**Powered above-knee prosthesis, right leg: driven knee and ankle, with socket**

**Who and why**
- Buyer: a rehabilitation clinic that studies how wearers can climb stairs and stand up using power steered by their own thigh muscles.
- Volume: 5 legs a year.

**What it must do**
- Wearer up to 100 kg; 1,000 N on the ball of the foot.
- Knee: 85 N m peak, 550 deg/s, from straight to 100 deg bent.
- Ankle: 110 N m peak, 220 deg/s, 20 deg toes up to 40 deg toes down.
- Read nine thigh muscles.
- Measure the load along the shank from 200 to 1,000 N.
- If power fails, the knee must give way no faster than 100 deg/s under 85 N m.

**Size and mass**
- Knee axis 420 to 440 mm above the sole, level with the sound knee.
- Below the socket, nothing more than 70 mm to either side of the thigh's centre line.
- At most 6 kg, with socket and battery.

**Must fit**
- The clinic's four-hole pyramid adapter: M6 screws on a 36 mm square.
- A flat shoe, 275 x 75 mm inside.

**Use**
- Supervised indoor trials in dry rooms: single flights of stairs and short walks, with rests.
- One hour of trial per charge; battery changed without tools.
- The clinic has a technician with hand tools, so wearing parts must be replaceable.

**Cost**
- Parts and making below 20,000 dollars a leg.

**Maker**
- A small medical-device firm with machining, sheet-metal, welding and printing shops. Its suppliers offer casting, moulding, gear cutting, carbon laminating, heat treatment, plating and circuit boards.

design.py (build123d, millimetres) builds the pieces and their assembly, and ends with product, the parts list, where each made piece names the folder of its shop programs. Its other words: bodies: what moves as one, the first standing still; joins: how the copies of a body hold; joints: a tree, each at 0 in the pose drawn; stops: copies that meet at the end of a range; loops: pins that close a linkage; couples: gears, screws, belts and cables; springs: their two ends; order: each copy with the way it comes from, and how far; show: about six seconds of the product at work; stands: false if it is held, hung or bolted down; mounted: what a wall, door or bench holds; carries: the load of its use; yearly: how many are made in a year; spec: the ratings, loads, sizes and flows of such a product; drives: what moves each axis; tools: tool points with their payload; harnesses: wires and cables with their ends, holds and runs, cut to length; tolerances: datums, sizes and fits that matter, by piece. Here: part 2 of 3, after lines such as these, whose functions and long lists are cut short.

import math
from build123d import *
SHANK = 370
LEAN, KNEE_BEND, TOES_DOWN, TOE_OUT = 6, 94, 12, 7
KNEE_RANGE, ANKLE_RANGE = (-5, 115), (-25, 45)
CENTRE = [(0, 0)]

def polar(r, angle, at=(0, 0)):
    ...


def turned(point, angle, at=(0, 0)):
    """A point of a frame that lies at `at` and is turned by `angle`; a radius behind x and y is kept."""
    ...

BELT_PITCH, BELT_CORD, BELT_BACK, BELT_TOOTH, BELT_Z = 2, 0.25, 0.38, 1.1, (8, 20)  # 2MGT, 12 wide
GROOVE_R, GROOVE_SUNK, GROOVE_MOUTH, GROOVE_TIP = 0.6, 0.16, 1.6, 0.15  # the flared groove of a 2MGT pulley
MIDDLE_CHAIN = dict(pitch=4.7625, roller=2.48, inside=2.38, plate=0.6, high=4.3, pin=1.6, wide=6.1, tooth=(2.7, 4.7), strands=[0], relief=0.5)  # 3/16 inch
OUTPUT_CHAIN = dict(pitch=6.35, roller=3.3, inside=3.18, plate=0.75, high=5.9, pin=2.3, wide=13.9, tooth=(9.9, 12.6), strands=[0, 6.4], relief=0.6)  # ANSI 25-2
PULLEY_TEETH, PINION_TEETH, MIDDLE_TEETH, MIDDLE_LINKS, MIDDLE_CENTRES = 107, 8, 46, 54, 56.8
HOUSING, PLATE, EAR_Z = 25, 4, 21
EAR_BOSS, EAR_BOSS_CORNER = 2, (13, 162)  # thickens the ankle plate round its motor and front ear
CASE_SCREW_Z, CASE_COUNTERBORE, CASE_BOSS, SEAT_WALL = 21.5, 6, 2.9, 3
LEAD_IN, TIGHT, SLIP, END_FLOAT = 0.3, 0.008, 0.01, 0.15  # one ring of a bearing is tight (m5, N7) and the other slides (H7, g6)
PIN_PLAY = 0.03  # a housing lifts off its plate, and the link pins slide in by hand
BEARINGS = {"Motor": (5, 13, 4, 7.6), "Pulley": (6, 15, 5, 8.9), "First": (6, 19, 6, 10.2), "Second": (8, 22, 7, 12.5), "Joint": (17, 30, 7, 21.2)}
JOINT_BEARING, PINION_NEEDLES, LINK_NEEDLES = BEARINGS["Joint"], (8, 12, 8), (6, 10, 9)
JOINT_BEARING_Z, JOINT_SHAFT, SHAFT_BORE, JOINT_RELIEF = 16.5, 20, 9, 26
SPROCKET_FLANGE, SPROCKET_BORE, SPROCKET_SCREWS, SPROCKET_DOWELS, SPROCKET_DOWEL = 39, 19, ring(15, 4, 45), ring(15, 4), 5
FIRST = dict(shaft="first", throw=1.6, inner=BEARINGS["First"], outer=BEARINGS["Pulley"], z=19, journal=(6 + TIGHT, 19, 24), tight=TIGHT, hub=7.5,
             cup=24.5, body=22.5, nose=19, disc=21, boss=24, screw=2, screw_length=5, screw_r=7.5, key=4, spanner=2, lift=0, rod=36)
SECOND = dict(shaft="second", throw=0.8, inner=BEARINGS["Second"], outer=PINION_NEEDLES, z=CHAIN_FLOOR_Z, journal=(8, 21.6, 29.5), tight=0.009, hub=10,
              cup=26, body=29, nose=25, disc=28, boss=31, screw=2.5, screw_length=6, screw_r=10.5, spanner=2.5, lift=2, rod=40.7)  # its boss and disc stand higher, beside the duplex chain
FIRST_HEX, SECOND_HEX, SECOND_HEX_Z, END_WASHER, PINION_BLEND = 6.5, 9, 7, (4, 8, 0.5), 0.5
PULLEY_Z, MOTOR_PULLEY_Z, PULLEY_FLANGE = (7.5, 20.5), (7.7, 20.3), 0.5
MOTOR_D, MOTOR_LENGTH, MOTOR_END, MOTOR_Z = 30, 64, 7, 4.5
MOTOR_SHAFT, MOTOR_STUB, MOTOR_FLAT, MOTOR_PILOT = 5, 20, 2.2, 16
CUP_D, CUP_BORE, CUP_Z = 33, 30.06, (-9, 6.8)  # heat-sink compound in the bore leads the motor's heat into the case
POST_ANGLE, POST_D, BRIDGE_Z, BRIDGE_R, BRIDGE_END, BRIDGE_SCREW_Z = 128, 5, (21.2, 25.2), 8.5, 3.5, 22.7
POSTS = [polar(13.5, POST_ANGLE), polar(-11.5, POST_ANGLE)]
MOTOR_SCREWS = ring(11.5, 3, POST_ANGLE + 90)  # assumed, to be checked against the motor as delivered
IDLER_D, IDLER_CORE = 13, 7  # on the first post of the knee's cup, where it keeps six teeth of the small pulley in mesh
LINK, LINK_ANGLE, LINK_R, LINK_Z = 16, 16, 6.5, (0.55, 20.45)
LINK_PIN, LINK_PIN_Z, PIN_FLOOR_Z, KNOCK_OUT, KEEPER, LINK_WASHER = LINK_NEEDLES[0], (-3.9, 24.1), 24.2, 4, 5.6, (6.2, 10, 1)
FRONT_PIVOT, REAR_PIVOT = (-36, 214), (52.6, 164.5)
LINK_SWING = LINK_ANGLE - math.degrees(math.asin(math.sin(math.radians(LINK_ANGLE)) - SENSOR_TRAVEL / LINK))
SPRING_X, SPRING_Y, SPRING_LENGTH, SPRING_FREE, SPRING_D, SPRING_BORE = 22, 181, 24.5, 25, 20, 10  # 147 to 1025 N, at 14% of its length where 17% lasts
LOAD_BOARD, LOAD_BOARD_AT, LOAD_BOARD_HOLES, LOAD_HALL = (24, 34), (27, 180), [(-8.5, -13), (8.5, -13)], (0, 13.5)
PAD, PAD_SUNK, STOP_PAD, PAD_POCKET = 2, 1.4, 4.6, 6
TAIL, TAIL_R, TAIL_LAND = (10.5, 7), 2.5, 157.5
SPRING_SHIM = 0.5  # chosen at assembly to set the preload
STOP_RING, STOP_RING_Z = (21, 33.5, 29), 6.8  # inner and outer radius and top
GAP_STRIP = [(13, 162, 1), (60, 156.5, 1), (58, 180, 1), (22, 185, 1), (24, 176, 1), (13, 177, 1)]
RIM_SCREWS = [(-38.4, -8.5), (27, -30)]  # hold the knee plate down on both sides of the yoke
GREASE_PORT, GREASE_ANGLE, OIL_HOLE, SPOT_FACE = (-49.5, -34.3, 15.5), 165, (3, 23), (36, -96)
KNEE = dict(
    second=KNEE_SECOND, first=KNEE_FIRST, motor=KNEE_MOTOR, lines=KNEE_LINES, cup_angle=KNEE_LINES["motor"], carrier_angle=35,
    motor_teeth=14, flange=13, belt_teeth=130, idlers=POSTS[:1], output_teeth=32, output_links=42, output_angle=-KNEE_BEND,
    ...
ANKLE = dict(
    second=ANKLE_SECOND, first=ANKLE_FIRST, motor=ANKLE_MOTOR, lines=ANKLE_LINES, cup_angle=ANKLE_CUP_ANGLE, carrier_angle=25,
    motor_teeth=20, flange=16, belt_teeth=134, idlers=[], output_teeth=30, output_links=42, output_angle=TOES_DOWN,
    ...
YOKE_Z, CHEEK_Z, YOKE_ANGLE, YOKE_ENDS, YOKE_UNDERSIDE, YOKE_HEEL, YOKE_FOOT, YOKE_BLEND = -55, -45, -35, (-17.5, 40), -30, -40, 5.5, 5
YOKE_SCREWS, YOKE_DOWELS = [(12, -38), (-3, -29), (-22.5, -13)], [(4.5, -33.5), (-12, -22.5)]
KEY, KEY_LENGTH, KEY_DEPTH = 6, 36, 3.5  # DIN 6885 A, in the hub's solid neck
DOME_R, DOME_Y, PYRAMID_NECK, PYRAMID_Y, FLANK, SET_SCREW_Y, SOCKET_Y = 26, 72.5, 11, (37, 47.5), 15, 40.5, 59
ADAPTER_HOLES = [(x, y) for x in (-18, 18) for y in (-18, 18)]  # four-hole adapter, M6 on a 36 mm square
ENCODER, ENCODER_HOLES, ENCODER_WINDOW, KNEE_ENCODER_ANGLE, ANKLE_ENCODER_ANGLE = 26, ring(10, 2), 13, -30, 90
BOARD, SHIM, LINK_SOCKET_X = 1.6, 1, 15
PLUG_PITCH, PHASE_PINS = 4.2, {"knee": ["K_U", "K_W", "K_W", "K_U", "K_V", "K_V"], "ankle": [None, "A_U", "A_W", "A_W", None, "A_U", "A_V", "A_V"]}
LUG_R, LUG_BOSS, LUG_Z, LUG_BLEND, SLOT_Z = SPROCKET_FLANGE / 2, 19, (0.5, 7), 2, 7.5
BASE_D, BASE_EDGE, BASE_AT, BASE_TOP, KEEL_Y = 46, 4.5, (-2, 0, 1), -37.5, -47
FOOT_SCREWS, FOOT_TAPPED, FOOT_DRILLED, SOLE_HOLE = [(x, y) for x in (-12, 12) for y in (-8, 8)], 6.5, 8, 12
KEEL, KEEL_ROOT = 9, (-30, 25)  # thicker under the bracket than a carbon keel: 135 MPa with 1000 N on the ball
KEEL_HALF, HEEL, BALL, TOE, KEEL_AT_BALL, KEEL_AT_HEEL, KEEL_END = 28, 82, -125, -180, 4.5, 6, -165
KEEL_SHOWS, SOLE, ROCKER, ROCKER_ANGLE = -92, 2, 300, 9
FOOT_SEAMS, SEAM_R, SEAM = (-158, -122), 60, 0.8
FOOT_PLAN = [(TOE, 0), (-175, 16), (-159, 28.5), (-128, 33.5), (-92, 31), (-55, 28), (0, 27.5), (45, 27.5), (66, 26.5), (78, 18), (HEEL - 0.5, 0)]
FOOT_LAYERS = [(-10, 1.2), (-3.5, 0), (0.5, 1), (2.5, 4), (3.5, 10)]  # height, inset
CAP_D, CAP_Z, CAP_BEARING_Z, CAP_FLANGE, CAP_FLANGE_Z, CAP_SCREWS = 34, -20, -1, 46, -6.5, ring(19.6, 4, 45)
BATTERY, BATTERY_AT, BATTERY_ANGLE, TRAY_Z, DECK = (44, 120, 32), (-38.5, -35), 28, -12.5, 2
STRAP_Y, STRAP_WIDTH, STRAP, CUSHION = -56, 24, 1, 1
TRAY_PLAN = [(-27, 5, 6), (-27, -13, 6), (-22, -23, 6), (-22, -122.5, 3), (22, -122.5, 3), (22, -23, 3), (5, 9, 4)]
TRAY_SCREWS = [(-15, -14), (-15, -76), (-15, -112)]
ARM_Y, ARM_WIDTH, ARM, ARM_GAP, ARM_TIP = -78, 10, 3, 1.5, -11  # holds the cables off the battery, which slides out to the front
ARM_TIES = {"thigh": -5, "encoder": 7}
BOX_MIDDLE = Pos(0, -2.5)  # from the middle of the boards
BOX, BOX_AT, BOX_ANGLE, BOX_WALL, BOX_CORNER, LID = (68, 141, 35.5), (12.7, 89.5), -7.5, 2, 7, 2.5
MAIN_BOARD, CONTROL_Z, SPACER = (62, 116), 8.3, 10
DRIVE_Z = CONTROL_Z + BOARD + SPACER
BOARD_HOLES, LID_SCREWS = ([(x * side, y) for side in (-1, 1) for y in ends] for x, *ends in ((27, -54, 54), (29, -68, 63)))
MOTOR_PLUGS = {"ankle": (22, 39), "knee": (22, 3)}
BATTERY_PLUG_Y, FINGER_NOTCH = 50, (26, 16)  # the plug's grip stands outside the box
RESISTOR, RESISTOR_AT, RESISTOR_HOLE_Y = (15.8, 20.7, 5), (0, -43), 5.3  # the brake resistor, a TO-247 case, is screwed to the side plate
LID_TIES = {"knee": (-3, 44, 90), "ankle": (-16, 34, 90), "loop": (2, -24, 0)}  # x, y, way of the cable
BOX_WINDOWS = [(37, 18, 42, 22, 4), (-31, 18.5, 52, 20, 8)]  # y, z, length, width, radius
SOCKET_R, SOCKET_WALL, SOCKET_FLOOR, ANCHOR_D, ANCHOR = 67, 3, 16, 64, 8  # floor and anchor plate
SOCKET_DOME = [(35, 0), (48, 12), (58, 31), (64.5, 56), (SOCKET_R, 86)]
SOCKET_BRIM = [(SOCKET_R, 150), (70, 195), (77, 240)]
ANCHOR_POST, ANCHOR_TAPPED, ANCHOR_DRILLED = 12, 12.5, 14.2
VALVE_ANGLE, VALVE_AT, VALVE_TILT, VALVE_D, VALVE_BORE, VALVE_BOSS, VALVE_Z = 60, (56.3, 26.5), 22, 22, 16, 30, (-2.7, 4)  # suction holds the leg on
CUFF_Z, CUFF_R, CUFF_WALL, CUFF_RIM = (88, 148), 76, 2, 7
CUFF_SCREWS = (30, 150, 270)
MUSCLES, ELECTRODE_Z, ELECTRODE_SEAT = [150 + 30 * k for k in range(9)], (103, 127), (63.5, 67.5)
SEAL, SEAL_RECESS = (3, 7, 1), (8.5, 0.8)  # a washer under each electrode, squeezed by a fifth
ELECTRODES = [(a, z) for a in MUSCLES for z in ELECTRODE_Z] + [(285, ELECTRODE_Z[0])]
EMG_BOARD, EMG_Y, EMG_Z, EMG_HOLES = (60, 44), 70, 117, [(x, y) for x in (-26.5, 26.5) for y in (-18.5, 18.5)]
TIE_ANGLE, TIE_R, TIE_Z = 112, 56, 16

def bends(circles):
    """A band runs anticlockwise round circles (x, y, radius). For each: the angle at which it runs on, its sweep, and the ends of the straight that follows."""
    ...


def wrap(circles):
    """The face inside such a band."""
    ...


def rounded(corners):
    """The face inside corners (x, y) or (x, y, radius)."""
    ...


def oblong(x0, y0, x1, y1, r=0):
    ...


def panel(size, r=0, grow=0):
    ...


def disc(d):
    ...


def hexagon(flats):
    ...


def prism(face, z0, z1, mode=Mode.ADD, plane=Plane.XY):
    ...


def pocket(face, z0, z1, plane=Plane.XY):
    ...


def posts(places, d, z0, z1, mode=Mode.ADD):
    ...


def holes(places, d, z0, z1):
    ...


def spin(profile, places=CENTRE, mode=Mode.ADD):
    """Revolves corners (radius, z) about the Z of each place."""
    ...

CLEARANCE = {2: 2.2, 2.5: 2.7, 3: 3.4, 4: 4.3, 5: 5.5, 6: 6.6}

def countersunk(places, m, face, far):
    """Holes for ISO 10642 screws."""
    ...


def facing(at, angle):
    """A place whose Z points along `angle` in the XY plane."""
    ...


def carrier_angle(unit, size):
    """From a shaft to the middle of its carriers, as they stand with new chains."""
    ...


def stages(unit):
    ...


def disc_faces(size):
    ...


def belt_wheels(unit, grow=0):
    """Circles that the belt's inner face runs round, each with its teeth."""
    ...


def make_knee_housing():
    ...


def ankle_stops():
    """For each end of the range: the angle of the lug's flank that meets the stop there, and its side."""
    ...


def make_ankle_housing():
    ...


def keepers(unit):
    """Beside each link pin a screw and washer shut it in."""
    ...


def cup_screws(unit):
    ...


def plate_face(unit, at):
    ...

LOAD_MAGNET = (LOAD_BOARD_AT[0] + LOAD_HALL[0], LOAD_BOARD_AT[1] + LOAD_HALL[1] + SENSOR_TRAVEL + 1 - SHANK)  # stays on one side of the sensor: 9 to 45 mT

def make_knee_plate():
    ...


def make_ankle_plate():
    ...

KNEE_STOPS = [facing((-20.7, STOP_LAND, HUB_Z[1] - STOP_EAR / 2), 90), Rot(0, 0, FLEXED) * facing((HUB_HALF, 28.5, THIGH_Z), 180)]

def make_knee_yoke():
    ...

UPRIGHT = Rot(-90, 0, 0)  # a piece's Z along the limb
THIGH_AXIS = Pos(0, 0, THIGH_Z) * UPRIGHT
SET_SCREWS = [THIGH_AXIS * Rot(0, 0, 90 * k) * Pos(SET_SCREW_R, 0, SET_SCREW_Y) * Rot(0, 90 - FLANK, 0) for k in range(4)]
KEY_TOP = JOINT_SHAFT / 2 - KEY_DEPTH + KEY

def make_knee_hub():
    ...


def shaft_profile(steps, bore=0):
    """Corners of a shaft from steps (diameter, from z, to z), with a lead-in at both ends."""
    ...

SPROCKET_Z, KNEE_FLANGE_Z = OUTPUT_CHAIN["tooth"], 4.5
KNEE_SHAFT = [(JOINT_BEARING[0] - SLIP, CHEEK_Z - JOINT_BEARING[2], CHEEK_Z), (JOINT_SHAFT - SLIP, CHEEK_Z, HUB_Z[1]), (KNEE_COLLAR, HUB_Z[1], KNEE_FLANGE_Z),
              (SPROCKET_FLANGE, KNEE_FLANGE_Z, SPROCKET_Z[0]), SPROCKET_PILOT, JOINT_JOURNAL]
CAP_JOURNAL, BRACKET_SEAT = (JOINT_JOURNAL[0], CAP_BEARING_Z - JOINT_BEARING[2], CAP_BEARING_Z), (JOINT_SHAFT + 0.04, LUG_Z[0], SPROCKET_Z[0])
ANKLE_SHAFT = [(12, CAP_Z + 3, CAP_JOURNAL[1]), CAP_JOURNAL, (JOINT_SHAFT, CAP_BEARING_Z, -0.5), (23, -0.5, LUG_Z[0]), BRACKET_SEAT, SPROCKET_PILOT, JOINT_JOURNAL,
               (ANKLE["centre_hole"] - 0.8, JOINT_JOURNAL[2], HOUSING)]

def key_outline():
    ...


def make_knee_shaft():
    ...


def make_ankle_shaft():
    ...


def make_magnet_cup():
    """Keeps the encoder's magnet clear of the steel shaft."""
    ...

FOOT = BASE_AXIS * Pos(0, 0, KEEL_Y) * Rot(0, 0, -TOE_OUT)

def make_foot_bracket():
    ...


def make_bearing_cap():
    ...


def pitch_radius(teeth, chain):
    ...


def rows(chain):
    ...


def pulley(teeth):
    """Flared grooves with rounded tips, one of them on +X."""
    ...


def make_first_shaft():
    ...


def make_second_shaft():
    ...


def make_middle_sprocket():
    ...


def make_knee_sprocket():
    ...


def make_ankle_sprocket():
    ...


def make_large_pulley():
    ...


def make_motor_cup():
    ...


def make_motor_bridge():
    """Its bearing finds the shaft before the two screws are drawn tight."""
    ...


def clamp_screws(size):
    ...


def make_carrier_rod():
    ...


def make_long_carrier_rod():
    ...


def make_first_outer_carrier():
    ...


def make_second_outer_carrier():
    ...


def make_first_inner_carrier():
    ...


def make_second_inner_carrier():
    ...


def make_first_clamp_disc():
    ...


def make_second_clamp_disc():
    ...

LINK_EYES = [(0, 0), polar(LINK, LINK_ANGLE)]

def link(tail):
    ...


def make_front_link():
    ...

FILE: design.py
def make_rear_link():
    """Its tail lands on the ankle housing and holds the spring's preload."""
    return link([(0, 0, LINK_R), *((-x, TAIL_LAND + TAIL_R - REAR_PIVOT[1], TAIL_R) for x in TAIL)])


def tube(bore, outside, length):
    with BuildPart() as part:
        posts(CENTRE, outside, 0, length)
        holes(CENTRE, bore, 0, length)
    return part.part


def flat_piece(face, thick, places=(), d=0):
    with BuildPart() as part:
        prism(face, 0, thick)
        if places:
            holes(places, d, 0, thick)
    return part.part


def make_stop_pad():
    return flat_piece(disc(STOP_PAD), PAD)


def make_gap_strip():
    return flat_piece(rounded(GAP_STRIP), 1)


def keel_plan(grow=0):
    return rounded([(KEEL_END - grow, -KEEL_HALF - grow, 26), (HEEL + grow, -KEEL_HALF - grow, 19), (HEEL + grow, KEEL_HALF + grow, 19), (KEEL_END - grow, KEEL_HALF + grow, 26)])


def keel_side():
    heel, ball = KEEL_AT_HEEL - KEEL, KEEL_AT_BALL - KEEL
    return rounded([(TOE, -KEEL - 5), (HEEL + 5, -KEEL - 5), (HEEL + 5, heel), (KEEL_ROOT[1], 0), (KEEL_ROOT[0], 0), (BALL, ball), (TOE, ball)])


def keel_blank(plan, bottom):
    with BuildPart() as part:
        prism(plan, bottom, 1)
        prism(keel_side(), -50, 50, Mode.INTERSECT, Plane.XZ)
    return part.part


def make_keel():
    with BuildPart() as part:
        add(keel_blank(keel_plan(), -KEEL))
        cut_rocker()
        countersunk(FOOT_SCREWS, 5, -KEEL, 0)
    return part.part


def rocker(drop, angle):
    """Corners of a line `drop` under the keel that runs from the heel and curls up at the ball."""
    r, z = ROCKER + drop, -KEEL - drop
    return [(HEEL + 5, z), (BALL - r * math.tan(math.radians(angle / 2)), z, r), polar(r, 270 - angle, (BALL, ROCKER - KEEL))]


def cut_rocker():
    pocket(rounded([*rocker(0, 20), (TOE - 20, -20), (HEEL + 5, -20)]), -50, 50, Plane.XZ)


def foot_layers(sunk=0):
    middle, half_length = (HEEL + TOE) / 2, (HEEL - TOE) / 2
    plan = FOOT_PLAN + [(x, -y) for x, y in FOOT_PLAN[-2:0:-1]]
    layers = [[Vector(middle + (x - middle) * (1 - (inset + sunk) / half_length), y * (1 - (inset + sunk) / KEEL_HALF), z - sunk) for x, y in plan] for z, inset in FOOT_LAYERS]
    return [Face(Wire([Edge.make_spline(points, periodic=True)])) for points in layers]


def make_foot_cover():
    with BuildPart() as seams:
        for x in FOOT_SEAMS:
            prism(Pos(x + SEAM_R, 0) * (disc(2 * SEAM_R) - disc(2 * (SEAM_R - SEAM))) & oblong(x - 1, -40, x + SEAM_R, 40), -KEEL - 1, 5)
        loft(foot_layers(SEAM / 2), mode=Mode.SUBTRACT)
    with BuildPart() as part:
        loft(foot_layers())
        add(seams.part, mode=Mode.SUBTRACT)
        cut_rocker()
        add(keel_blank(keel_plan(0.3) + oblong(KEEL_SHOWS, -40, HEEL + 4, 40), -KEEL - 2), mode=Mode.SUBTRACT)
        holes(CENTRE, BASE_D + 0.6, -1, 10)
    return part.part


SOLE_PLAN = [(HEEL - 19, 19 - KEEL_HALF, 19), (HEEL - 19, KEEL_HALF - 19, 19), (-45, KEEL_HALF + 300, -300), (-125, -28, 60), (-150, 0, 28), (-125, 28, 60), (-45, -KEEL_HALF - 300, -300)]


def make_sole():
    with BuildPart() as part:
        prism(rounded(rocker(0, ROCKER_ANGLE) + rocker(SOLE, ROCKER_ANGLE)[::-1]), -40, 40, plane=Plane.XZ)
        prism(wrap(SOLE_PLAN), -20, 10, Mode.INTERSECT)
        holes(FOOT_SCREWS, SOLE_HOLE, -KEEL - SOLE, -KEEL)
    return part.part


def cushion_plan():
    return oblong(1 - BATTERY[0] / 2, 1 - BATTERY[1], BATTERY[0] / 2 - 1, -23, 3) + oblong(1 - BATTERY[0] / 2, -40, 8, -2, 3)


def make_battery_cushion():
    return flat_piece(cushion_plan(), CUSHION)


ARM_Z = TRAY_Z - BATTERY[2] - ARM_GAP - ARM


def tie_slots(x, y, angle, z0, z1):
    """For a tie round a cable that runs along `angle`."""
    for side in (-1, 1):
        pocket(Pos(x, y) * Rot(0, 0, angle) * Pos(0, 3 * side) * panel((4, 2), 0.5), z0, z1)


def make_battery_tray():
    side = BATTERY[0] / 2 + 0.5
    arm = [(side - 2, -PLATE), (side + 2 * ARM, -PLATE), (side + ARM, ARM_Z, ARM), (ARM_TIP, ARM_Z, 1), (ARM_TIP, ARM_Z + ARM, 1), (side, ARM_Z + ARM, 1), (side, TRAY_Z), (side - 2, TRAY_Z)]
    with BuildPart() as part:
        prism(rounded(TRAY_PLAN), TRAY_Z, -PLATE)
        prism(rounded(arm), -ARM_Y - ARM_WIDTH / 2, -ARM_Y + ARM_WIDTH / 2, plane=Plane.XZ)
        for x in ARM_TIES.values():
            tie_slots(x, ARM_Y, 90, ARM_Z, ARM_Z + ARM)
        prism(oblong(-19, -BATTERY[1] - 2.5, 19, -BATTERY[1]), TRAY_Z - 7, TRAY_Z)
        for size, (x, y) in stages(KNEE):
            holes([turned((x - BATTERY_AT[0], y - BATTERY_AT[1]), -BATTERY_ANGLE)], size["cup"] + 1.5, TRAY_Z + DECK, -PLATE)
        pocket(oblong(-30, STRAP_Y - STRAP_WIDTH / 2 - 0.5, 30, STRAP_Y + STRAP_WIDTH / 2 + 0.5), TRAY_Z + DECK, -PLATE)
        countersunk(TRAY_SCREWS, 3, TRAY_Z, -PLATE)
    return part.part


def make_electronics_box():
    wide, long, high = BOX
    with BuildPart() as part:
        prism(BOX_MIDDLE * panel(BOX, BOX_CORNER), 0, high)
        pocket(BOX_MIDDLE * panel(BOX, BOX_CORNER, -BOX_WALL), BOX_WALL, high)
        posts(BOARD_HOLES, 6.5, 0, CONTROL_Z)
        posts(LID_SCREWS, 7, 0, high)
        prism(oblong(wide / 2 - 1, 8, wide / 2 + 1.2, 13, 1), 0, high)
        for y, z, length, width, r in BOX_WINDOWS:
            pocket(Pos(y, z) * panel((length, width), r), wide / 2 - BOX_WALL - 0.1, wide, Plane.YZ)
        pocket(oblong(-24, long / 2 - 7, 24, long), CONTROL_Z, high)  # cable way
        pocket(oblong(-24, -long, -6, 2 - long / 2), CONTROL_Z, DRIVE_Z + 8)  # cable way
        for flange, (x, y), depth in [*((size["cup"], at, BOX_WALL) for size, at in stages(ANKLE)), (CAP_FLANGE, (0, 0), 5)]:
            x, y = turned((x - BOX_AT[0], y - BOX_AT[1]), -BOX_ANGLE)
            holes([(-x, y)], flange + 1.5, 0, depth)
        pocket(Pos(*RESISTOR_AT) * resistor_outline(2), 0, BOX_WALL)
        holes(BOARD_HOLES, 2.9, 0, CONTROL_Z)
        holes(LID_SCREWS, 2.2, high - 9, high)
    return part.part


def make_box_lid():
    with BuildPart() as part:
        prism(BOX_MIDDLE * panel(BOX, BOX_CORNER), 0, LID)
        fillet(part.edges().group_by(Axis.Z)[-1], 1.5)
        for side in (-1, 1):
            prism(Pos(side * (BOX[0] / 2 - BOX_WALL - 1.05), -32) * panel((1.5, 44)), -1.5, 0)
        for joint, (x, y) in MOTOR_PLUGS.items():
            half = PLUG_PITCH * (len(PHASE_PINS[joint]) / 2 + 1) / 2
            pocket(oblong(x - 10, y - half, x + 6.5, y + half, 1), 0, LID)
        pocket(BOX_MIDDLE * Pos(0, BOX[1] / 2) * panel(FINGER_NOTCH, 5), 0, LID)
        pocket(oblong(-30, -48, -17, -25.5, 1), 0, 1.4)  # room for the converters
        for tie in LID_TIES.values():
            tie_slots(*tie, 0, LID)
        holes(LID_SCREWS, 3.2, 0, LID)
    return part.part


def make_control_board():
    return flat_piece(panel(MAIN_BOARD, 2), BOARD, BOARD_HOLES, 2.7)


def make_drive_board():
    return flat_piece(panel(MAIN_BOARD, 2), BOARD, BOARD_HOLES, 2.7)


def make_encoder_board():
    return flat_piece(panel((ENCODER, ENCODER), 2), BOARD, ENCODER_HOLES, 2.2)


def make_load_board():
    return flat_piece(panel(LOAD_BOARD, 2), BOARD, LOAD_BOARD_HOLES, 2.2)


def make_emg_board():
    return flat_piece(panel(EMG_BOARD, 2), BOARD, EMG_HOLES, 2.4)


def cuff_section(grow=0):
    """Round, with a flat pod over the amplifier."""
    return wrap([(0, 0, CUFF_R + grow), (32, 70, 9 + grow), (-32, 70, 9 + grow)])


VALVE_PLACE = Rot(0, 0, VALVE_ANGLE) * Pos(VALVE_AT[0], 0, VALVE_AT[1]) * Rot(0, 90 + VALVE_TILT, 0)
EMG_PLACE = Plane((0, EMG_Y, EMG_Z), x_dir=(-1, 0, 0), z_dir=(0, 1, 0)).location


def make_socket():
    inside = [(34, SOCKET_FLOOR), (48, 21), *((r - SOCKET_WALL, z) for r, z in SOCKET_DOME[2:])]
    brim = [(r - SOCKET_WALL, z) for r, z in SOCKET_BRIM]
    with BuildPart() as part:
        with BuildSketch(Plane.XZ):
            with BuildLine():
                Polyline(inside[0], (0, SOCKET_FLOOR), (0, 0), SOCKET_DOME[0])
                for dome, start, rim in ((SOCKET_DOME, (1, 0.7), SOCKET_BRIM), (inside, (1, 0), brim)):
                    Spline(*dome, tangents=(start, (0, 1)))
                    Line(dome[-1], rim[0])
                    Spline(*rim, tangents=((0, 1), (0.2, 1)))
                Line(SOCKET_BRIM[-1], brim[-1])
            make_face()
        revolve(axis=Axis.Z)
        pocket(rounded([(-90, 205), (0, 205, 200), (90, 240), (90, 250), (-90, 250)]), -90, 90, Plane.YZ)  # trim line
        prism(cuff_section() - disc(2 * SOCKET_R - 2), CUFF_Z[1] - CUFF_RIM, CUFF_Z[1])
        posts([VALVE_PLACE], VALVE_BOSS, *VALVE_Z)
        holes([VALVE_PLACE], VALVE_D + 0.2, VALVE_Z[0] - 12, VALVE_Z[1])
        holes(ADAPTER_HOLES, ANCHOR_POST + 0.4, 0, SOCKET_FLOOR)
        holes(CENTRE, ANCHOR_D + 0.6, SOCKET_FLOOR - ANCHOR, SOCKET_FLOOR)
        electrodes = [facing((0, 0, z), a) for a, z in ELECTRODES]
        posts(electrodes, 11, *ELECTRODE_SEAT)
        holes(electrodes, 3.2, 60, 70)
        holes(electrodes, SEAL_RECESS[0], 60, ELECTRODE_SEAT[0] + SEAL_RECESS[1])
        pillars = [EMG_PLACE * Pos(*p) for p in EMG_HOLES]
        posts(pillars, 5.5, -10.2, 0)
        holes(pillars, 1.7, -7, 0)
        holes([facing((0, 0, CUFF_Z[1] - CUFF_RIM / 2), a) for a in CUFF_SCREWS], 1.7, CUFF_R - 8.5, CUFF_R + 1)
        bridge = oblong(TIE_R - 7.5, TIE_Z - 4, TIE_R, TIE_Z + 5) - oblong(TIE_R - 4, TIE_Z - 2, TIE_R - 2, TIE_Z + 2)
        prism(bridge & rounded([(TIE_R - 10, TIE_Z - 5), (TIE_R + 1, TIE_Z - 5), (TIE_R + 1, TIE_Z + 6), (TIE_R - 3, TIE_Z + 6)]), -2, 2, plane=Plane(Rot(0, 0, TIE_ANGLE) * Plane.XZ.location))
    return part.part


def make_anchor_plate():
    """Bedded in epoxy in the socket's floor. Its posts reach through to the pyramid, so that the screws clamp metal, and its threads are blind, so that no air gets in."""
    with BuildPart() as part:
        posts(CENTRE, ANCHOR_D, SOCKET_FLOOR - ANCHOR, SOCKET_FLOOR)
        chamfer(part.edges().group_by(Axis.Z)[-1], LEAD_IN)
        posts(ADAPTER_HOLES, ANCHOR_POST, 0, SOCKET_FLOOR - ANCHOR)
        holes(ADAPTER_HOLES, 6, 0, ANCHOR_TAPPED)
        holes(ADAPTER_HOLES, 5, 0, ANCHOR_DRILLED)
    return part.part


def make_cuff():
    with BuildPart() as part:
        prism(cuff_section(0.3 + CUFF_WALL), *CUFF_Z)
        fillet(part.edges().group_by(Axis.Z)[0], 3)
        pocket(cuff_section(0.3), CUFF_Z[0] + CUFF_WALL, CUFF_Z[1])
        holes(CENTRE, 2 * SOCKET_R + 0.6, *CUFF_Z)
        pocket(oblong(-7, 60, 7, 77, 2), CUFF_Z[0], CUFF_Z[0] + CUFF_WALL)
        holes([facing((0, 0, CUFF_Z[1] - CUFF_RIM / 2), a) for a in CUFF_SCREWS], 2.5, CUFF_R, CUFF_R + 5)
    return part.part


# Bought parts
def loop(wheels, count, phase):
    """The places of a chain's pins or a belt's teeth round wheels (x, y, radius, teeth), if one lies at `phase` on the first, and the angle of one on the second."""
    path = [(wheel, start, sweep, abs(sweep) * wheel[3] / 360, *map(Vector, straight)) for wheel, start, sweep, straight in bends(wheels)]
    pitch = sum((b - a).length for *_, a, b in path) / (count - sum(bend[3] for bend in path))
    s, points, angles = (phase - path[0][1]) * wheels[0][3] / 360 % 1, [], []
    for wheel, start, sweep, arc, a, b in path:
        run = (b - a).length / pitch
        angles.append(start + sweep * s / arc)
        while s < arc + run:
            points.append(Vector(polar(wheel[2], start + sweep * s / arc, wheel)) if s < arc else a + (b - a) * (s - arc) / run)
            s += 1
        s -= arc + run
    return points, angles[1]


def timing(unit):
    """Follows the mesh from the joint back to the motor: where the pins and teeth lie, and how each shaft stands."""
    def sprockets(chain, large, teeth, small):
        return [(*at, pitch_radius(z, chain), z) for at, z in ((large, teeth), (small, PINION_TEETH))]

    output, second = loop(sprockets(OUTPUT_CHAIN, (0, 0), unit["output_teeth"], unit["second"]), unit["output_links"], unit["output_angle"])
    middle, first = loop(sprockets(MIDDLE_CHAIN, unit["second"], MIDDLE_TEETH, unit["first"]), MIDDLE_LINKS, second)
    belt, motor = loop(belt_wheels(unit, -GROOVE_SUNK), unit["belt_teeth"], first)
    return dict(output=output, middle=middle, belt=belt, second=second, first=first, motor=motor)


def make_chain(pins, chain):
    pitch, r, thick, strands = chain["pitch"], chain["high"] / 2, chain["plate"], [sum(row) / 2 for row in rows(chain)]
    middle = sum(strands) / len(strands)
    x, y = polar(r, 110, (pitch / 2, 0))
    arcs = [((x, -y), (pitch / 2 + r, 0), (x, y)), ((x, y), (0, 0.8 * r), (-x, y))]
    plate = Solid.extrude(Face(Wire([Edge.make_three_point_arc(*(turned(p, a) for p in arc)) for a in (0, 180) for arc in arcs])), (0, 0, thick))
    with BuildPart() as part:
        plates = []
        for k, (a, b) in enumerate(zip(pins, pins[1:] + pins[:1])):
            gap = chain["inside"] / 2 + k % 2 * (thick + 0.05)
            plates += [Plane((a + b) / 2 + (0, 0, low), x_dir=b - a, z_dir=(0, 0, 1)) * plate for z in strands for low in (z + gap, z - gap - thick)]
        posts(pins, chain["pin"], middle - chain["wide"] / 2, middle + chain["wide"] / 2)
        for z in strands:
            posts(pins, chain["roller"], z - chain["inside"] / 2, z + chain["inside"] / 2)
        add(plates)
    return part.part


def make_belt(unit):
    with BuildPart() as part:
        prism(wrap(belt_wheels(unit, BELT_CORD + BELT_BACK)), *BELT_Z)
        pocket(wrap(belt_wheels(unit)), *BELT_Z)
        posts(timing(unit)["belt"], BELT_TOOTH, *BELT_Z)
    return part.part


def make_motor_pulley(unit):
    low, high = MOTOR_PULLEY_Z
    with BuildPart() as part:
        prism(pulley(unit["motor_teeth"]), low, high)
        posts(CENTRE, unit["flange"], low - PULLEY_FLANGE, low)
        posts(CENTRE, unit["flange"], high, high + PULLEY_FLANGE)
        pocket(disc(MOTOR_SHAFT + 0.04) & oblong(-MOTOR_SHAFT, -MOTOR_SHAFT, MOTOR_FLAT + 0.02, MOTOR_SHAFT), 0, HOUSING)
    return part.part


def make_needle_cup(size):
    with BuildPart() as part:
        spin(shaft_profile([(size[1], 0, size[2])], size[0] + PIN_PLAY))
    return part.part


def make_inner_ring(size):
    return tube(size[0], size[3], size[2])


def make_outer_ring(size):
    with BuildPart() as part:
        spin(shaft_profile([(size[1], 0, size[2])], size[3] + 0.6))
    return part.part


def make_motor():
    with BuildPart() as part:
        spin(shaft_profile([(MOTOR_D, MOTOR_END - MOTOR_LENGTH, 0), (MOTOR_PILOT - 0.03, 0, 1.5)], MOTOR_SHAFT + 0.1))
        holes(CENTRE, 15, -52, -5)
        holes(MOTOR_SCREWS, 2.5, -5, 0)
    return part.part


def make_rotor():
    with BuildPart() as part:
        spin(shaft_profile([(MOTOR_SHAFT, -56, -51.5), (14, -51.5, -5.5), (MOTOR_SHAFT, -5.5, MOTOR_STUB)]))
        pocket(oblong(MOTOR_FLAT, -MOTOR_SHAFT, MOTOR_SHAFT, MOTOR_SHAFT), MOTOR_PULLEY_Z[0] - PULLEY_FLANGE - MOTOR_Z, MOTOR_STUB)
    return part.part


def make_motor_end():
    with BuildPart() as part:
        spin([(0, -MOTOR_LENGTH), (13, -MOTOR_LENGTH, 1), (13, MOTOR_END - MOTOR_LENGTH), (0, MOTOR_END - MOTOR_LENGTH)])
    return part.part


def make_pin(d, z0, z1):
    with BuildPart() as part:
        spin(shaft_profile([(d, z0, z1)]))
    return part.part


def resistor_outline(grow=0):
    return Pos(0, RESISTOR_HOLE_Y - RESISTOR[1] / 2) * panel(RESISTOR, 0.5, grow)


def make_brake_resistor():
    return flat_piece(resistor_outline(), RESISTOR[2], CENTRE, CLEARANCE[3])


def make_valve_seat():
    low, high = VALVE_Z
    with BuildPart() as part:
        spin(shaft_profile([(VALVE_D, low, high), (VALVE_BOSS - 2, high, high + 1.5)], VALVE_BORE))
    return part.part


def make_valve_plug():
    """Lets air out as the thigh goes in and none back, until its button is pressed."""
    low, high = VALVE_Z
    with BuildPart() as part:
        spin(shaft_profile([(VALVE_BORE, low, high + 1.5), (VALVE_D + 2, high + 1.5, high + 5), (8, high + 5, high + 7)]))
    return part.part


def make_key():
    with BuildPart() as part:
        prism(key_outline(), KEY_TOP - KEY, KEY_TOP, plane=Plane.ZX)
    return part.part


def make_pyramid():
    tip, neck = PYRAMID_Y
    with BuildPart() as part:
        with Locations((0, 0, DOME_Y)):
            Sphere(DOME_R)
        pocket(panel((60, 60)), SOCKET_Y - 4, DOME_Y + DOME_R)
        prism(panel((52, 52), 8), SOCKET_Y - 5, SOCKET_Y)
        loft([Pos(0, 0, z) * panel((PYRAMID_NECK, PYRAMID_NECK), 2, (neck - z) * math.tan(math.radians(FLANK))) for z in (tip, neck + 1)], ruled=True)
        countersunk(ADAPTER_HOLES, 6, SOCKET_Y - 5, SOCKET_Y)
    return part.part

def make_battery():
    with BuildPart() as part:
        prism(oblong(-BATTERY[0] / 2, TRAY_Z - BATTERY[2], BATTERY[0] / 2, TRAY_Z - CUSHION, 2), 0, BATTERY[1], plane=Plane.XZ)
        fillet(part.edges().group_by(Axis.Y)[-1], 1.5)
    return part.part


def make_strap():
    half, outer, under = BATTERY[0] / 2, TRAY_Z - BATTERY[2], TRAY_Z + DECK
    with BuildPart() as part:
        for grow, mode in ((STRAP, Mode.ADD), (0, Mode.SUBTRACT)):
            section = rounded([(-half - grow, outer - grow, 2 + grow), (half + grow, outer - grow, 2 + grow), (half + grow, under + grow, grow), (-half - grow, under + grow, grow)])
            prism(section, -STRAP_Y - STRAP_WIDTH / 2, -STRAP_Y + STRAP_WIDTH / 2, mode, Plane.XZ)
    return part.part


def make_electrode():
    with BuildPart() as part:
        spin([(0, -2.5), (5, -2.5, 2.2), (5, 0), (1.5, 0), (1.5, 8), (0, 8)])
    return part.part


def make_nut():
    return flat_piece(hexagon(5.5), 2.4, CENTRE, 3)


def make_screw(name):
    """A standard screw from its name, such as ISO4762 M2.5x25."""
    kind, size = name.split()
    d, length = map(float, size.lstrip("M").split("x"))
    cap = {2: 1.9, 2.5: 2.25}.get(d, 0.875 * d)
    head = {"ISO4762": [(d / 2, 0), (cap, 0), (cap, d, 0.1 * d), (0, d)],
            "ISO7380": [(d / 2, 0), (0.94 * d, 0), (0.94 * d, 0.55 * d, 0.5 * d), (0, 0.55 * d)],
            "TAPPING": [(d / 2, 0), (0.95 * d, 0), (0.95 * d, 0.83 * d, 0.4 * d), (0, 0.83 * d)],
            "ISO10642": [(d / 2, -0.62 * d), (1.12 * d, 0), (0, 0)],
            "ISO4026": [(d / 2, 0), (0, 0)]}[kind]
    with BuildPart() as part:
        spin([(0, -length), (0.4 * d, -length), (d / 2, 0.1 * d - length), *head])
        pocket(hexagon({"ISO4762": 0.78, "ISO4026": 0.5}.get(kind, 0.62) * d), head[-1][1] - 0.45 * d, head[-1][1])
    return part.part


# Every thread in metal gets medium threadlocker
SCREWS = {"Case screw": "ISO4762 M2.5x25", "Rim screw": "ISO10642 M2.5x10", "Bridge screw": "ISO4762 M2.5x6", "Keeper screw": "ISO7380 M3x4", "Resistor screw": "ISO7380 M3x8",
          **{f"{size['shaft'].title()} clamp screw": f"ISO10642 M{size['screw']}x{size['screw_length']}" for size in (FIRST, SECOND)},
          "Cap screw": "ISO7380 M2.5x6", "Motor screw": "ISO10642 M2.5x6", "Cup screw": "ISO7380 M3x10", "Sprocket screw": "ISO7380 M4x8", "Yoke screw": "ISO10642 M5x16",
          "Hub screw": "ISO4026 M5x8", "Alignment screw": "ISO4026 M8x14", "Adapter screw": "ISO10642 M6x16", "Foot screw": "ISO10642 M5x14", "Tray screw": "ISO10642 M3x12",
          "Board screw": "ISO4762 M2.5x25", "Lid screw": "TAPPING 2.9x9.5", "Encoder screw": "ISO4762 M2x4", "Load board screw": "ISO4762 M2x6", "Grease plug": "ISO4026 M4x4",
          "Amplifier screw": "TAPPING 2.2x6.5", "Cuff screw": "TAPPING 2.2x9.5"}
WASHER = (3.2, 7, 0.5)

SOLE_TIP = rocker(SOLE, ROCKER_ANGLE)[-1]
ANKLE_HEIGHT = -(Rot(0, 0, LEAN + TOES_DOWN) * FOOT * Pos(SOLE_TIP[0], -21, SOLE_TIP[1])).position.Y
OUTWARD = Rot(0, 180, 0)
ankle = Pos(0, 0, ANKLE_HEIGHT) * Plane.YZ.location * Rot(0, 0, LEAN)
knee = ankle * Pos(0, SHANK)
thigh, ankle_output = knee * Rot(0, 0, -KNEE_BEND), ankle * Rot(0, 0, TOES_DOWN)
socket, foot = thigh * THIGH_AXIS * Pos(0, 0, SOCKET_Y), ankle_output * FOOT
battery = knee * Pos(*BATTERY_AT) * Rot(0, 0, BATTERY_ANGLE)
box = ankle * Pos(*BOX_AT, -PLATE) * Rot(0, 0, BOX_ANGLE) * OUTWARD
load_board = ankle * Pos(*LOAD_BOARD_AT, -PLATE - SHIM) * OUTWARD
encoders = [knee * Pos(0, 0, YOKE_Z) * Rot(0, 0, KNEE_ENCODER_ANGLE) * OUTWARD, ankle * Pos(0, 0, CAP_Z) * Rot(0, 0, ANKLE_ENCODER_ANGLE) * OUTWARD]
units, outputs = [(knee, KNEE), (ankle, ANKLE)], [thigh, ankle_output]
first, second, rotor = ([frame * Pos(*unit[shaft]) * Rot(0, 0, timing(unit)[shaft]) for frame, unit in units] for shaft in ("first", "second", "motor"))
first_seat, second_seat = zip(*([frame * Pos(*at) * Rot(0, 0, carrier_angle(unit, size)) for size, at in stages(unit)] for frame, unit in units))
cups = [frame * Pos(*unit["motor"]) * Rot(0, 0, unit["cup_angle"]) for frame, unit in units]
shaft_ends = [thigh * Pos(0, 0, KNEE_SHAFT[0][1]), ankle_output * Pos(0, 0, ANKLE_SHAFT[0][1])]
idler = cups[0] * Pos(*POSTS[0])
bearing_places = {"Motor": [place * Pos(0, 0, BRIDGE_Z[0]) for place in rotor], "Pulley": [place * Pos(0, 0, FIRST["z"]) for place in first],
                  "First": [place * Pos(0, 0, -FIRST["inner"][2]) for place in first], "Second": [place * Pos(0, 0, -SECOND["inner"][2]) for place in second],
                  "Joint": [output * Pos(0, 0, z) for output, outer in zip(outputs, (KNEE_SHAFT[0], CAP_JOURNAL)) for z in (outer[1], JOINT_BEARING_Z)]}
cup_washers, keeper_washers = ([frame * Pos(*p, plate_face(unit, p)) * OUTWARD for frame, unit in units for p in places(unit)] for places in (cup_screws, keepers))
electrodes = [socket * facing((0, 0, z), a) for a, z in ELECTRODES]
link_eyes = [ankle * Pos(*pivot) * Pos(*eye) for pivot in (FRONT_PIVOT, REAR_PIVOT) for eye in LINK_EYES]
link_faces = [eye * end for eye in link_eyes for end in (Pos(0, 0, LINK_Z[0]), Pos(0, 0, LINK_Z[1]) * OUTWARD)]
spring = ankle * Pos(SPRING_X, SPRING_Y, EAR_Z / 2) * UPRIGHT
stop_pads = [*(knee * place * Pos(0, 0, -PAD_SUNK) for place in KNEE_STOPS),
             *(ankle * Rot(0, 0, angle) * facing((side * (LUG_R + PAD_SUNK), -17.3, STOP_RING_Z / 2), 90 + 90 * side) for angle, side in ankle_stops())]

if __name__ == "__main__":
    def copies(piece, places):
        return [place * piece for place in places]

    def screws(name, places):
        return copies(make_screw(SCREWS[name]), places)

    def rings(make, name):
        return copies(make(BEARINGS[name]), bearing_places[name])

    assembly = Compound(children=[
        knee * make_knee_housing(),  # Knee housing-1
        knee * make_knee_plate(),  # Knee plate-1
        knee * make_knee_yoke(),  # Knee yoke-1
        ankle * make_ankle_housing(),  # Ankle housing-1
        ankle * make_ankle_plate(),  # Ankle plate-1
        ankle * make_bearing_cap(),  # Bearing cap-1
        thigh * make_knee_hub(),  # Knee hub-1
        thigh * make_knee_shaft(),  # Knee shaft-1
        thigh * make_key(),  # Key-1
        thigh * make_knee_sprocket(),  # Knee sprocket-1
        ankle_output * make_ankle_shaft(),  # Ankle shaft-1
        ankle_output * make_ankle_sprocket(),  # Ankle sprocket-1
        ankle_output * make_foot_bracket(),  # Foot bracket-1
        foot * make_keel(),  # Keel-1
        foot * make_foot_cover(),  # Foot cover-1
        foot * make_sole(),  # Sole-1
        *copies(make_first_shaft(), first),  # First shaft
        *copies(make_large_pulley(), first),  # Large pulley
        *copies(make_second_shaft(), second),  # Second shaft
        *copies(make_middle_sprocket(), second),  # Middle sprocket
        rotor[0] * make_motor_pulley(KNEE),  # Knee pulley-1
        rotor[1] * make_motor_pulley(ANKLE),  # Ankle pulley-1
        *copies(make_motor_cup(), cups),  # Motor cup
        *copies(make_motor_bridge(), cups),  # Motor bridge
        idler * Pos(0, 0, CUP_Z[1]) * tube(POST_D, IDLER_CORE, BRIDGE_Z[0] - CUP_Z[1]),  # Idler core-1
        idler * Pos(0, 0, MOTOR_PULLEY_Z[0]) * tube(IDLER_CORE + 0.06, IDLER_D, MOTOR_PULLEY_Z[1] - MOTOR_PULLEY_Z[0]),  # Idler roller-1
        *copies(make_carrier_rod(), [s * Pos(-FIRST["throw"], 0) for s in first_seat]),  # Carrier rod
        *copies(make_long_carrier_rod(), [s * Pos(-SECOND["throw"], 0) for s in second_seat]),  # Long carrier rod
        *copies(make_first_outer_carrier(), first_seat),  # First outer carrier
        *copies(make_first_inner_carrier(), first_seat),  # First inner carrier
        *copies(make_first_clamp_disc(), first_seat),  # First clamp disc
        *copies(make_second_outer_carrier(), second_seat),  # Second outer carrier
        *copies(make_second_inner_carrier(), second_seat),  # Second inner carrier
        *copies(make_second_clamp_disc(), second_seat),  # Second clamp disc
        link_eyes[0] * make_front_link(),  # Front link-1
        link_eyes[2] * make_rear_link(),  # Rear link-1
        spring * tube(SPRING_BORE, SPRING_D, SPRING_LENGTH),  # Sensor spring-1
        ankle * Pos(0, 0, HOUSING) * make_gap_strip(),  # Gap strip-1
        *copies(make_stop_pad(), stop_pads),  # Stop pad
        spring * Pos(0, 0, -SPRING_SHIM) * tube(12, 18, SPRING_SHIM),  # Spring shim-1
        *copies(make_magnet_cup(), shaft_ends),  # Magnet cup
        battery * make_battery_tray(),  # Battery tray-1
        battery * Pos(0, 0, TRAY_Z - CUSHION) * make_battery_cushion(),  # Battery cushion-1
        box * make_electronics_box(),  # Electronics box-1
        box * Pos(0, 0, BOX[2]) * make_box_lid(),  # Box lid-1
        box * Pos(0, 0, CONTROL_Z) * make_control_board(),  # Control board-1
        box * Pos(0, 0, DRIVE_Z) * make_drive_board(),  # Drive board-1
        *copies(make_encoder_board(), encoders),  # Encoder board
        load_board * make_load_board(),  # Load board-1
        socket * make_socket(),  # Socket-1
        socket * make_cuff(),  # Cuff-1
        socket * EMG_PLACE * make_emg_board(),  # EMG board-1
        cups[0] * Pos(0, 0, MOTOR_Z) * make_motor(),  # Knee motor-1
        cups[0] * Pos(0, 0, MOTOR_Z) * make_motor_end(),  # Knee motor end-1
        rotor[0] * Pos(0, 0, MOTOR_Z) * make_rotor(),  # Knee rotor-1
        cups[1] * Pos(0, 0, MOTOR_Z) * make_motor(),  # Ankle motor-1
        cups[1] * Pos(0, 0, MOTOR_Z) * make_motor_end(),  # Ankle motor end-1
        rotor[1] * Pos(0, 0, MOTOR_Z) * make_rotor(),  # Ankle rotor-1
        knee * make_belt(KNEE),  # Knee belt-1
        knee * make_chain(timing(KNEE)["middle"], MIDDLE_CHAIN),  # Knee middle chain-1
        knee * make_chain(timing(KNEE)["output"], OUTPUT_CHAIN),  # Knee output chain-1
        ankle * make_belt(ANKLE),  # Ankle belt-1
        ankle * make_chain(timing(ANKLE)["middle"], MIDDLE_CHAIN),  # Ankle middle chain-1
        ankle * make_chain(timing(ANKLE)["output"], OUTPUT_CHAIN),  # Ankle output chain-1
        *rings(make_inner_ring, "Motor"),  # Motor inner ring
        *rings(make_outer_ring, "Motor"),  # Motor outer ring
        *rings(make_inner_ring, "Pulley"),  # Pulley inner ring
        *rings(make_outer_ring, "Pulley"),  # Pulley outer ring
        *rings(make_inner_ring, "First"),  # First inner ring
        *rings(make_outer_ring, "First"),  # First outer ring
        *rings(make_inner_ring, "Second"),  # Second inner ring
        *rings(make_outer_ring, "Second"),  # Second outer ring
        *rings(make_inner_ring, "Joint"),  # Joint inner ring
        *rings(make_outer_ring, "Joint"),  # Joint outer ring
        *copies(make_needle_cup(PINION_NEEDLES), [p * Pos(0, 0, SECOND["z"]) for p in second]),  # Pinion bearing
        *copies(tube(*END_WASHER), [p * Pos(0, 0, SECOND["journal"][2] + END_FLOAT) for p in second]),  # End washer
        link_eyes[0] * make_pin(LINK_PIN, LINK_PIN_Z[0] - EAR_BOSS, LINK_PIN_Z[1]),  # Long link pin-1
        *copies(make_pin(LINK_PIN, *LINK_PIN_Z), link_eyes[1:]),  # Link pin
        *copies(make_needle_cup(LINK_NEEDLES), [p * Pos(0, 0, LINK_WASHER[2] / 2) for p in link_faces]),  # Link bearing
        *copies(tube(*LINK_WASHER), [p * Pos(0, 0, -LINK_WASHER[2] / 2) for p in link_faces]),  # Link washer
        *copies(make_pin(3, 0, 8), [frame * Pos(*p, -3.5) for frame, unit in units for p in unit["dowels"]]),  # Case dowel
        *copies(make_pin(3, 0, 8), [knee * Pos(*p, -8.5) for p in YOKE_DOWELS]),  # Yoke dowel
        *copies(make_pin(SPROCKET_DOWEL, 0, 8), [place * Pos(*p, SPROCKET_Z[1] - 8) for place in outputs for p in SPROCKET_DOWELS]),  # Sprocket dowel
        *copies(make_pin(6, 0, 2.5), [p * Pos(0, 0, -0.8) for p in shaft_ends]),  # Encoder magnet
        knee * Pos(*LOAD_MAGNET, -PLATE) * make_pin(4, 0, 2),  # Load magnet-1
        battery * make_battery(),  # Battery-1
        battery * make_strap(),  # Strap-1
        thigh * THIGH_AXIS * make_pyramid(),  # Pyramid-1
        socket * make_anchor_plate(),  # Anchor plate-1
        socket * VALVE_PLACE * make_valve_seat(),  # Valve seat-1
        socket * VALVE_PLACE * make_valve_plug(),  # Valve plug-1
        *copies(make_electrode(), [p * Pos(0, 0, ELECTRODE_SEAT[0]) for p in electrodes]),  # Electrode
        *copies(tube(*SEAL), [p * Pos(0, 0, ELECTRODE_SEAT[0] + SEAL_RECESS[1] - SEAL[2]) for p in electrodes]),  # Electrode seal
        *copies(make_nut(), [p * Pos(0, 0, ELECTRODE_SEAT[1]) for p in electrodes]),  # Electrode nut
        box * Pos(*RESISTOR_AT) * make_brake_resistor(),  # Brake resistor-1
        *copies(tube(*WASHER), cup_washers),  # Cup washer
        *copies(tube(*WASHER), keeper_washers),  # Keeper washer
        *copies(tube(2.7, 5, SPACER), [box * Pos(*p, CONTROL_Z + BOARD) for p in BOARD_HOLES]),  # Board spacer
        *copies(tube(2.2, 5, SHIM), [load_board * Pos(*p, -SHIM) for p in LOAD_BOARD_HOLES]),  # Load board shim
        *screws("Case screw", [frame * Pos(*p, CASE_SCREW_Z) for frame, unit in units for p in unit["screws"]]),  # Case screw
        *screws("Rim screw", [knee * Pos(*p, -PLATE) * OUTWARD for p in RIM_SCREWS]),  # Rim screw
        *screws("First clamp screw", [s * Pos(*p, disc_faces(FIRST)[1]) for s in first_seat for p in clamp_screws(FIRST)]),  # First clamp screw
        *screws("Second clamp screw", [s * Pos(*p, disc_faces(SECOND)[1]) for s in second_seat for p in clamp_screws(SECOND)]),  # Second clamp screw
        *screws("Bridge screw", [cup * Pos(*p, BRIDGE_SCREW_Z) for cup in cups for p in POSTS]),  # Bridge screw
        *screws("Keeper screw", [p * Pos(0, 0, WASHER[2]) for p in keeper_washers]),  # Keeper screw
        *screws("Resistor screw", [box * Pos(*RESISTOR_AT, RESISTOR[2])]),  # Resistor screw
        *screws("Cap screw", [ankle * Pos(*p, CAP_FLANGE_Z) * OUTWARD for p in CAP_SCREWS]),  # Cap screw
        *screws("Motor screw", [cup * Pos(*p, CUP_Z[1]) for cup in cups for p in MOTOR_SCREWS]),  # Motor screw
        *screws("Cup screw", [p * Pos(0, 0, WASHER[2]) for p in cup_washers]),  # Cup screw
        *screws("Sprocket screw", [place * Pos(*p, SPROCKET_Z[1]) for place in outputs for p in SPROCKET_SCREWS]),  # Sprocket screw
        *screws("Yoke screw", [knee * Pos(*p) for p in YOKE_SCREWS]),  # Yoke screw
        *screws("Hub screw", [thigh * THIGH_AXIS * Pos(0, 0, KEY_TOP + 8)]),  # Hub screw
        *screws("Alignment screw", [thigh * p * Pos(0, 0, 14) for p in SET_SCREWS]),  # Alignment screw
        *screws("Adapter screw", [socket * Pos(*p, -5) * OUTWARD for p in ADAPTER_HOLES]),  # Adapter screw
        *screws("Foot screw", [foot * Pos(*p, -KEEL) * OUTWARD for p in FOOT_SCREWS]),  # Foot screw
        *screws("Tray screw", [battery * Pos(*p, TRAY_Z) * OUTWARD for p in TRAY_SCREWS]),  # Tray screw
        *screws("Board screw", [box * Pos(*p, DRIVE_Z + BOARD) for p in BOARD_HOLES]),  # Board screw
        *screws("Lid screw", [box * Pos(*p, BOX[2] + LID) for p in LID_SCREWS]),  # Lid screw
        *screws("Encoder screw", [place * Pos(*p, BOARD) for place in encoders for p in ENCODER_HOLES]),  # Encoder screw
        *screws("Load board screw", [load_board * Pos(*p, BOARD) for p in LOAD_BOARD_HOLES]),  # Load board screw
        *screws("Grease plug", [knee * facing(GREASE_PORT, GREASE_ANGLE)]),  # Grease plug
        *screws("Amplifier screw", [socket * EMG_PLACE * Pos(*p, BOARD) for p in EMG_HOLES]),  # Amplifier screw
        *screws("Cuff screw", [socket * facing((0, 0, CUFF_Z[1] - CUFF_RIM / 2), a) * Pos(0, 0, CUFF_R + 0.3 + CUFF_WALL) for a in CUFF_SCREWS]),  # Cuff screw
    ])


def at(place, *point):
    return [round(v, 3) for v in (place * Pos(*point or (0, 0))).position]


def way(place, *direction):
    return [round(v, 5) for v in ((place * Pos(*direction)).position - place.position).normalized()]


def some(name, *numbers):
    return [f"{name}-{n}" for n in numbers]


def every(name, count, unit=0):
    """All copies of a piece, or the share of the knee (unit 0) or the ankle (unit 1)."""
    return some(name, *range(unit * count + 1, (unit + 1) * count + 1))


ALLOY, STEEL, STAINLESS = "aluminium 7075-T6", "alloy steel 42CrMo4", "stainless steel 303"
MADE = [
    (ALLOY, "#b8b4ac matt anodised", ["Knee housing", "Knee plate", "Ankle housing", "Ankle plate", "Bearing cap"]),
    (ALLOY, "aluminium", ["Knee yoke", "Knee hub", "Large pulley", "Motor cup", "Motor bridge", "Magnet cup", "Anchor plate"]),
    (ALLOY, "#3c4c58 anodised", ["Keel"]),
    (STEEL, "blackened steel", ["Knee shaft", "Knee sprocket", "Ankle sprocket", "Middle sprocket", "First shaft"]),
    ("case-hardening steel 16MnCr5", "blackened steel", ["Second shaft"]),
    (STEEL, "nickel", ["Ankle shaft", "Foot bracket", "Front link", "Rear link"]),
    (STAINLESS, "stainless steel", ["First clamp disc", "Second clamp disc"]),
    (STEEL, "blackened steel", ["First outer carrier", "Second outer carrier", "First inner carrier", "Second inner carrier", "Carrier rod", "Long carrier rod"]),
    ("rubber NBR", "black rubber", ["Stop pad", "Gap strip", "Battery cushion", "Sole"]),
    ("PA12", "black plastic", ["Electronics box", "Box lid", "Cuff"]),
    ("PA12", "#14110f paint", ["Socket"]),
    ("PA12", "#262624 plastic", ["Foot cover"]),
    ("PA12", "#85847c plastic", ["Battery tray"]),
    ("FR4", "black plastic", ["Control board", "Drive board"]),
    ("FR4", "green plastic", ["Load board", "EMG board"]),
    ("FR4", "red plastic", ["Encoder board"])]
MOTORS = {"Knee": "brushless motor maxon EC-4pole 30, 200 W, 24 V, with Hall sensors and thermistor", "Ankle": "brushless motor maxon EC-4pole 30, 200 W, 48 V, with Hall sensors and thermistor"}
CASES = [("Knee", KNEE), ("Ankle", ANKLE)]
UNITS = {
    **{f"{u} motor": (name, "stainless steel", 230) for u, name in MOTORS.items()},
    **{f"{u} motor end": (name, "black plastic", 10) for u, name in MOTORS.items()},
    **{f"{u} rotor": (name, "steel", 58) for u, name in MOTORS.items()},
    **{f"{u} belt": (f"toothed belt PowerGrip GT3 2MGT, neoprene with glass cord, {BELT_PITCH * unit['belt_teeth']} x 12", "black rubber", 5) for u, unit in CASES},
    **{f"{u} pulley": (f"flanged steel pulley 2MGT, {unit['motor_teeth']} teeth, for a 12 mm belt, D bore 5", "steel", grams) for (u, unit), grams in zip(CASES, (4, 10))},
    **{f"{u} middle chain": (f"roller chain RS15, 3/16 inch, {MIDDLE_LINKS} links, riveted endless", "steel", 20) for u in MOTORS},
    **{f"{u} output chain": (f"duplex roller chain RS25-2 (ANSI 25-2), pitch 6.35 mm, {unit['output_links']} links, riveted endless", "steel", 72) for u, unit in CASES},
    **{f"Joint {side} ring": ("sealed full-complement ball bearing 6903 MAX, 17 x 30 x 7", "steel", grams) for side, grams in (("inner", 7), ("outer", 12))},
    **{f"Idler {name}": ("smooth belt idler on two ball bearings, 13 mm, bore 5", "steel", grams) for name, grams in (("core", 2), ("roller", 5))},
    **{f"Valve {name}": ("prosthetic suction valve, one-way with release button, in its bond-in seat", "black plastic", 3) for name in ("seat", "plug")},
    "Pinion bearing": ("full-complement drawn-cup needle bearing HN0808, 8 x 12 x 8", "steel", 3),
    "End washer": ("thrust washer iglidur G 4 x 8 x 0.5", "dark grey plastic", 0.03),
    "Link pin": ("hardened and ground dowel pin ISO 8734, 6 x 28, 60 HRC", "steel", 6.2),
    "Long link pin": ("hardened and ground dowel pin ISO 8734, 6 x 30, 60 HRC", "steel", 6.6),
    "Link bearing": ("drawn-cup needle bearing HK0609, 6 x 10 x 9", "steel", 2.5),
    "Link washer": ("thrust washer iglidur G 6.2 x 10 x 1", "dark grey plastic", 0.07),
    "Sensor spring": (f"die spring ISO 10243, extra heavy, {SPRING_D} x {SPRING_FREE}, 293 N/mm, free length {SPRING_FREE}", "steel", 26),
    "Spring shim": ("shim ring DIN 988, 12 x 18 x 0.5", "steel", 0.6),
    "Key": (f"parallel key DIN 6885 A {KEY}x{KEY}x{KEY_LENGTH}", "steel", 10),
    "Brake resistor": ("thick-film power resistor LTO 100, 4.7 ohm, TO-247, with flying leads", "black plastic", 4),
    "Battery": ("lithium polymer battery 6S 22.2 V 2700 mAh 35C, with a protection board that balances the cells and reads their thermistor", "#5a4640 plastic", 420),
    "Electrode seal": ("silicone sealing washer 3 x 7 x 1", "white rubber", 0.04),
    "Strap": ("hook-and-loop battery strap 24 x 200", "black fabric", 4),
    "Pyramid": ("prosthetic four-hole male pyramid adapter, titanium", "titanium", 75),
    "Electrode": ("EMG dome electrode 10 mm with M3 stud, stainless steel 316", "stainless steel", 1.7),
    "Board spacer": ("spacer 2.7 x 5 x 10, aluminium", "aluminium", 0.4),
    "Load board shim": ("shim washer 2.2 x 5 x 1, nylon", "white plastic", 0.02)}
STANDARD = {**SCREWS, **{f"{name} {side} ring": f"BEARING {n}" for name, n in (("Motor", 695), ("Pulley", 696), ("First", 626), ("Second", 608)) for side in ("inner", "outer")},
            "Cup washer": "ISO7089 M3", "Keeper washer": "ISO7089 M3", "Case dowel": "ISO2338 3x8", "Yoke dowel": "ISO2338 3x8", "Sprocket dowel": "ISO2338 5x8",
            "Encoder magnet": "MAGNET 6x2.5",  # of the kind magnetised across its diameter
            "Load magnet": "MAGNET 4x2", "Electrode nut": "ISO4032 M3"}

pieces = {name: {"folder": name.lower().replace(" ", "_"), "material": material, "finish": finish} for material, finish, names in MADE for name in names}
pieces |= {name: {"bought": bought, "finish": finish, "grams": grams} for name, (bought, finish, grams) in UNITS.items()}
pieces |= {name: {"bought": bought, **({"finish": "blackened steel"} if name in SCREWS else {})} for name, bought in STANDARD.items()}
pieces["Electrode"]["threads"] = [{"male": True, "d": 3, "pitch": 0.5, "from": [0, 0, 2], "to": [0, 0, 8]}]
pieces["Strap"]["material"] = "fabric"
pieces["Electrode seal"]["material"] = "silicone"
pieces["Sensor spring"]["material"] = "spring steel"
pieces["Grease plug"]["finish"] = "stainless steel"
for u in MOTORS:
    pieces[f"{u} motor"]["threads"] = [{"male": False, "d": 2.5, "pitch": 0.45, "from": [*p, 0], "to": [*p, -5]} for p in MOTOR_SCREWS]
    pieces[f"{u} belt"]["material"] = "rubber"

INWARD, AWAY = [1, 0, 0], [-1, 0, 0]


def put(names, source, travel=45):
    return {"put": [names] if isinstance(names, str) else names, "from": source, "travel": travel}


def group(name, base, *steps):
    return {"group": name, "steps": [{"put": [base] if isinstance(base, str) else base}, *steps]}


def bearing(name, n):
    return [f"{name} outer ring-{n}", f"{name} inner ring-{n}"]


def output_parts(u, k):
    return [f"{u} shaft-1", f"{u} sprocket-1", f"Magnet cup-{k + 1}", f"Encoder magnet-{k + 1}", *every("Joint inner ring", 2, k), *every("Sprocket dowel", 4, k), *every("Sprocket screw", 4, k)]


CASE_SCREWS = some("Case screw", *range(1, 6)), some("Case screw", *range(6, 12))


def case_parts(u, k):
    own = ["housing", "plate", "motor", "motor end", "belt", "middle chain", "output chain"]
    shared = {"Motor cup": 1, "Motor screw": 3, "Motor bridge": 1, "Motor outer ring": 1, "Pulley outer ring": 1, "Pinion bearing": 1, "End washer": 1, "Encoder board": 1,
              "Carrier rod": 1, "Long carrier rod": 1}
    shared |= dict.fromkeys(("Cup screw", "Cup washer", "Bridge screw", "Keeper screw", "Keeper washer", "Case dowel", "Joint outer ring", "Encoder screw"), 2)
    shared |= {f"{s} {name}": count for s in ("First", "Second") for name, count in (("outer carrier", 1), ("inner carrier", 1), ("clamp disc", 1), ("clamp screw", 2), ("outer ring", 1))}
    return [f"{u} {name}-1" for name in own] + CASE_SCREWS[k] + [copy for name, count in shared.items() for copy in every(name, count, k)]


bodies = {
    "thigh": ["Socket-1", "Knee hub-1", "Pyramid-1", "Key-1", *output_parts("Knee", 0)],
    "knee unit": [*case_parts("Knee", 0), "Knee yoke-1", "Battery tray-1", "Battery cushion-1", "Battery-1", "Strap-1", "Load magnet-1", "Grease plug-1", *every("Yoke screw", 3), *every("Yoke dowel", 2),
                  *every("Tray screw", 3), *every("Stop pad", 2, 0), *every("Rim screw", 2), *some("Link pin", 1, 3), "Idler core-1"],
    "idler": ["Idler roller-1"],
    "front link": ["Front link-1", *every("Link bearing", 4, 0), *every("Link washer", 4, 0)],
    "rear link": ["Rear link-1", *every("Link bearing", 4, 1), *every("Link washer", 4, 1)],
    "ankle unit": [*case_parts("Ankle", 1), "Bearing cap-1", "Sensor spring-1", "Gap strip-1", "Electronics box-1", "Box lid-1", "Control board-1", "Drive board-1", "Load board-1",
                   "Long link pin-1", "Link pin-2", *every("Stop pad", 2, 1), "Brake resistor-1", "Resistor screw-1", "Spring shim-1", *every("Load board screw", 2), *every("Load board shim", 2),
                   *(copy for name in ("Cap screw", "Board spacer", "Board screw", "Lid screw") for copy in every(name, 4))],
    "foot": ["Foot bracket-1", "Keel-1", "Foot cover-1", "Sole-1", *every("Foot screw", 4), *output_parts("Ankle", 1)]}
joints = [
    {"name": "knee", "type": "hinge", "on": "thigh", "moves": "knee unit", "at": at(knee), "axis": INWARD, "range": [a - KNEE_BEND for a in KNEE_RANGE]},
    {"name": "load sensor", "type": "hinge", "on": "knee unit", "moves": "front link", "at": at(link_eyes[1], 0, 0, EAR_Z / 2), "axis": AWAY, "range": [0, LINK_SWING]},
    {"name": "front pivot", "type": "hinge", "on": "front link", "moves": "ankle unit", "at": at(link_eyes[0], 0, 0, EAR_Z / 2), "axis": INWARD, "range": [0, LINK_SWING]},
    {"name": "rear pivot", "type": "hinge", "on": "knee unit", "moves": "rear link", "at": at(link_eyes[3], 0, 0, EAR_Z / 2), "axis": AWAY, "range": [0, LINK_SWING]},
    {"name": "idler", "type": "hinge", "on": "knee unit", "moves": "idler", "at": at(idler, 0, 0, sum(BELT_Z) / 2), "axis": INWARD},
    {"name": "ankle", "type": "hinge", "on": "ankle unit", "moves": "foot", "at": at(ankle), "axis": INWARD, "range": [a - TOES_DOWN for a in ANKLE_RANGE]}]
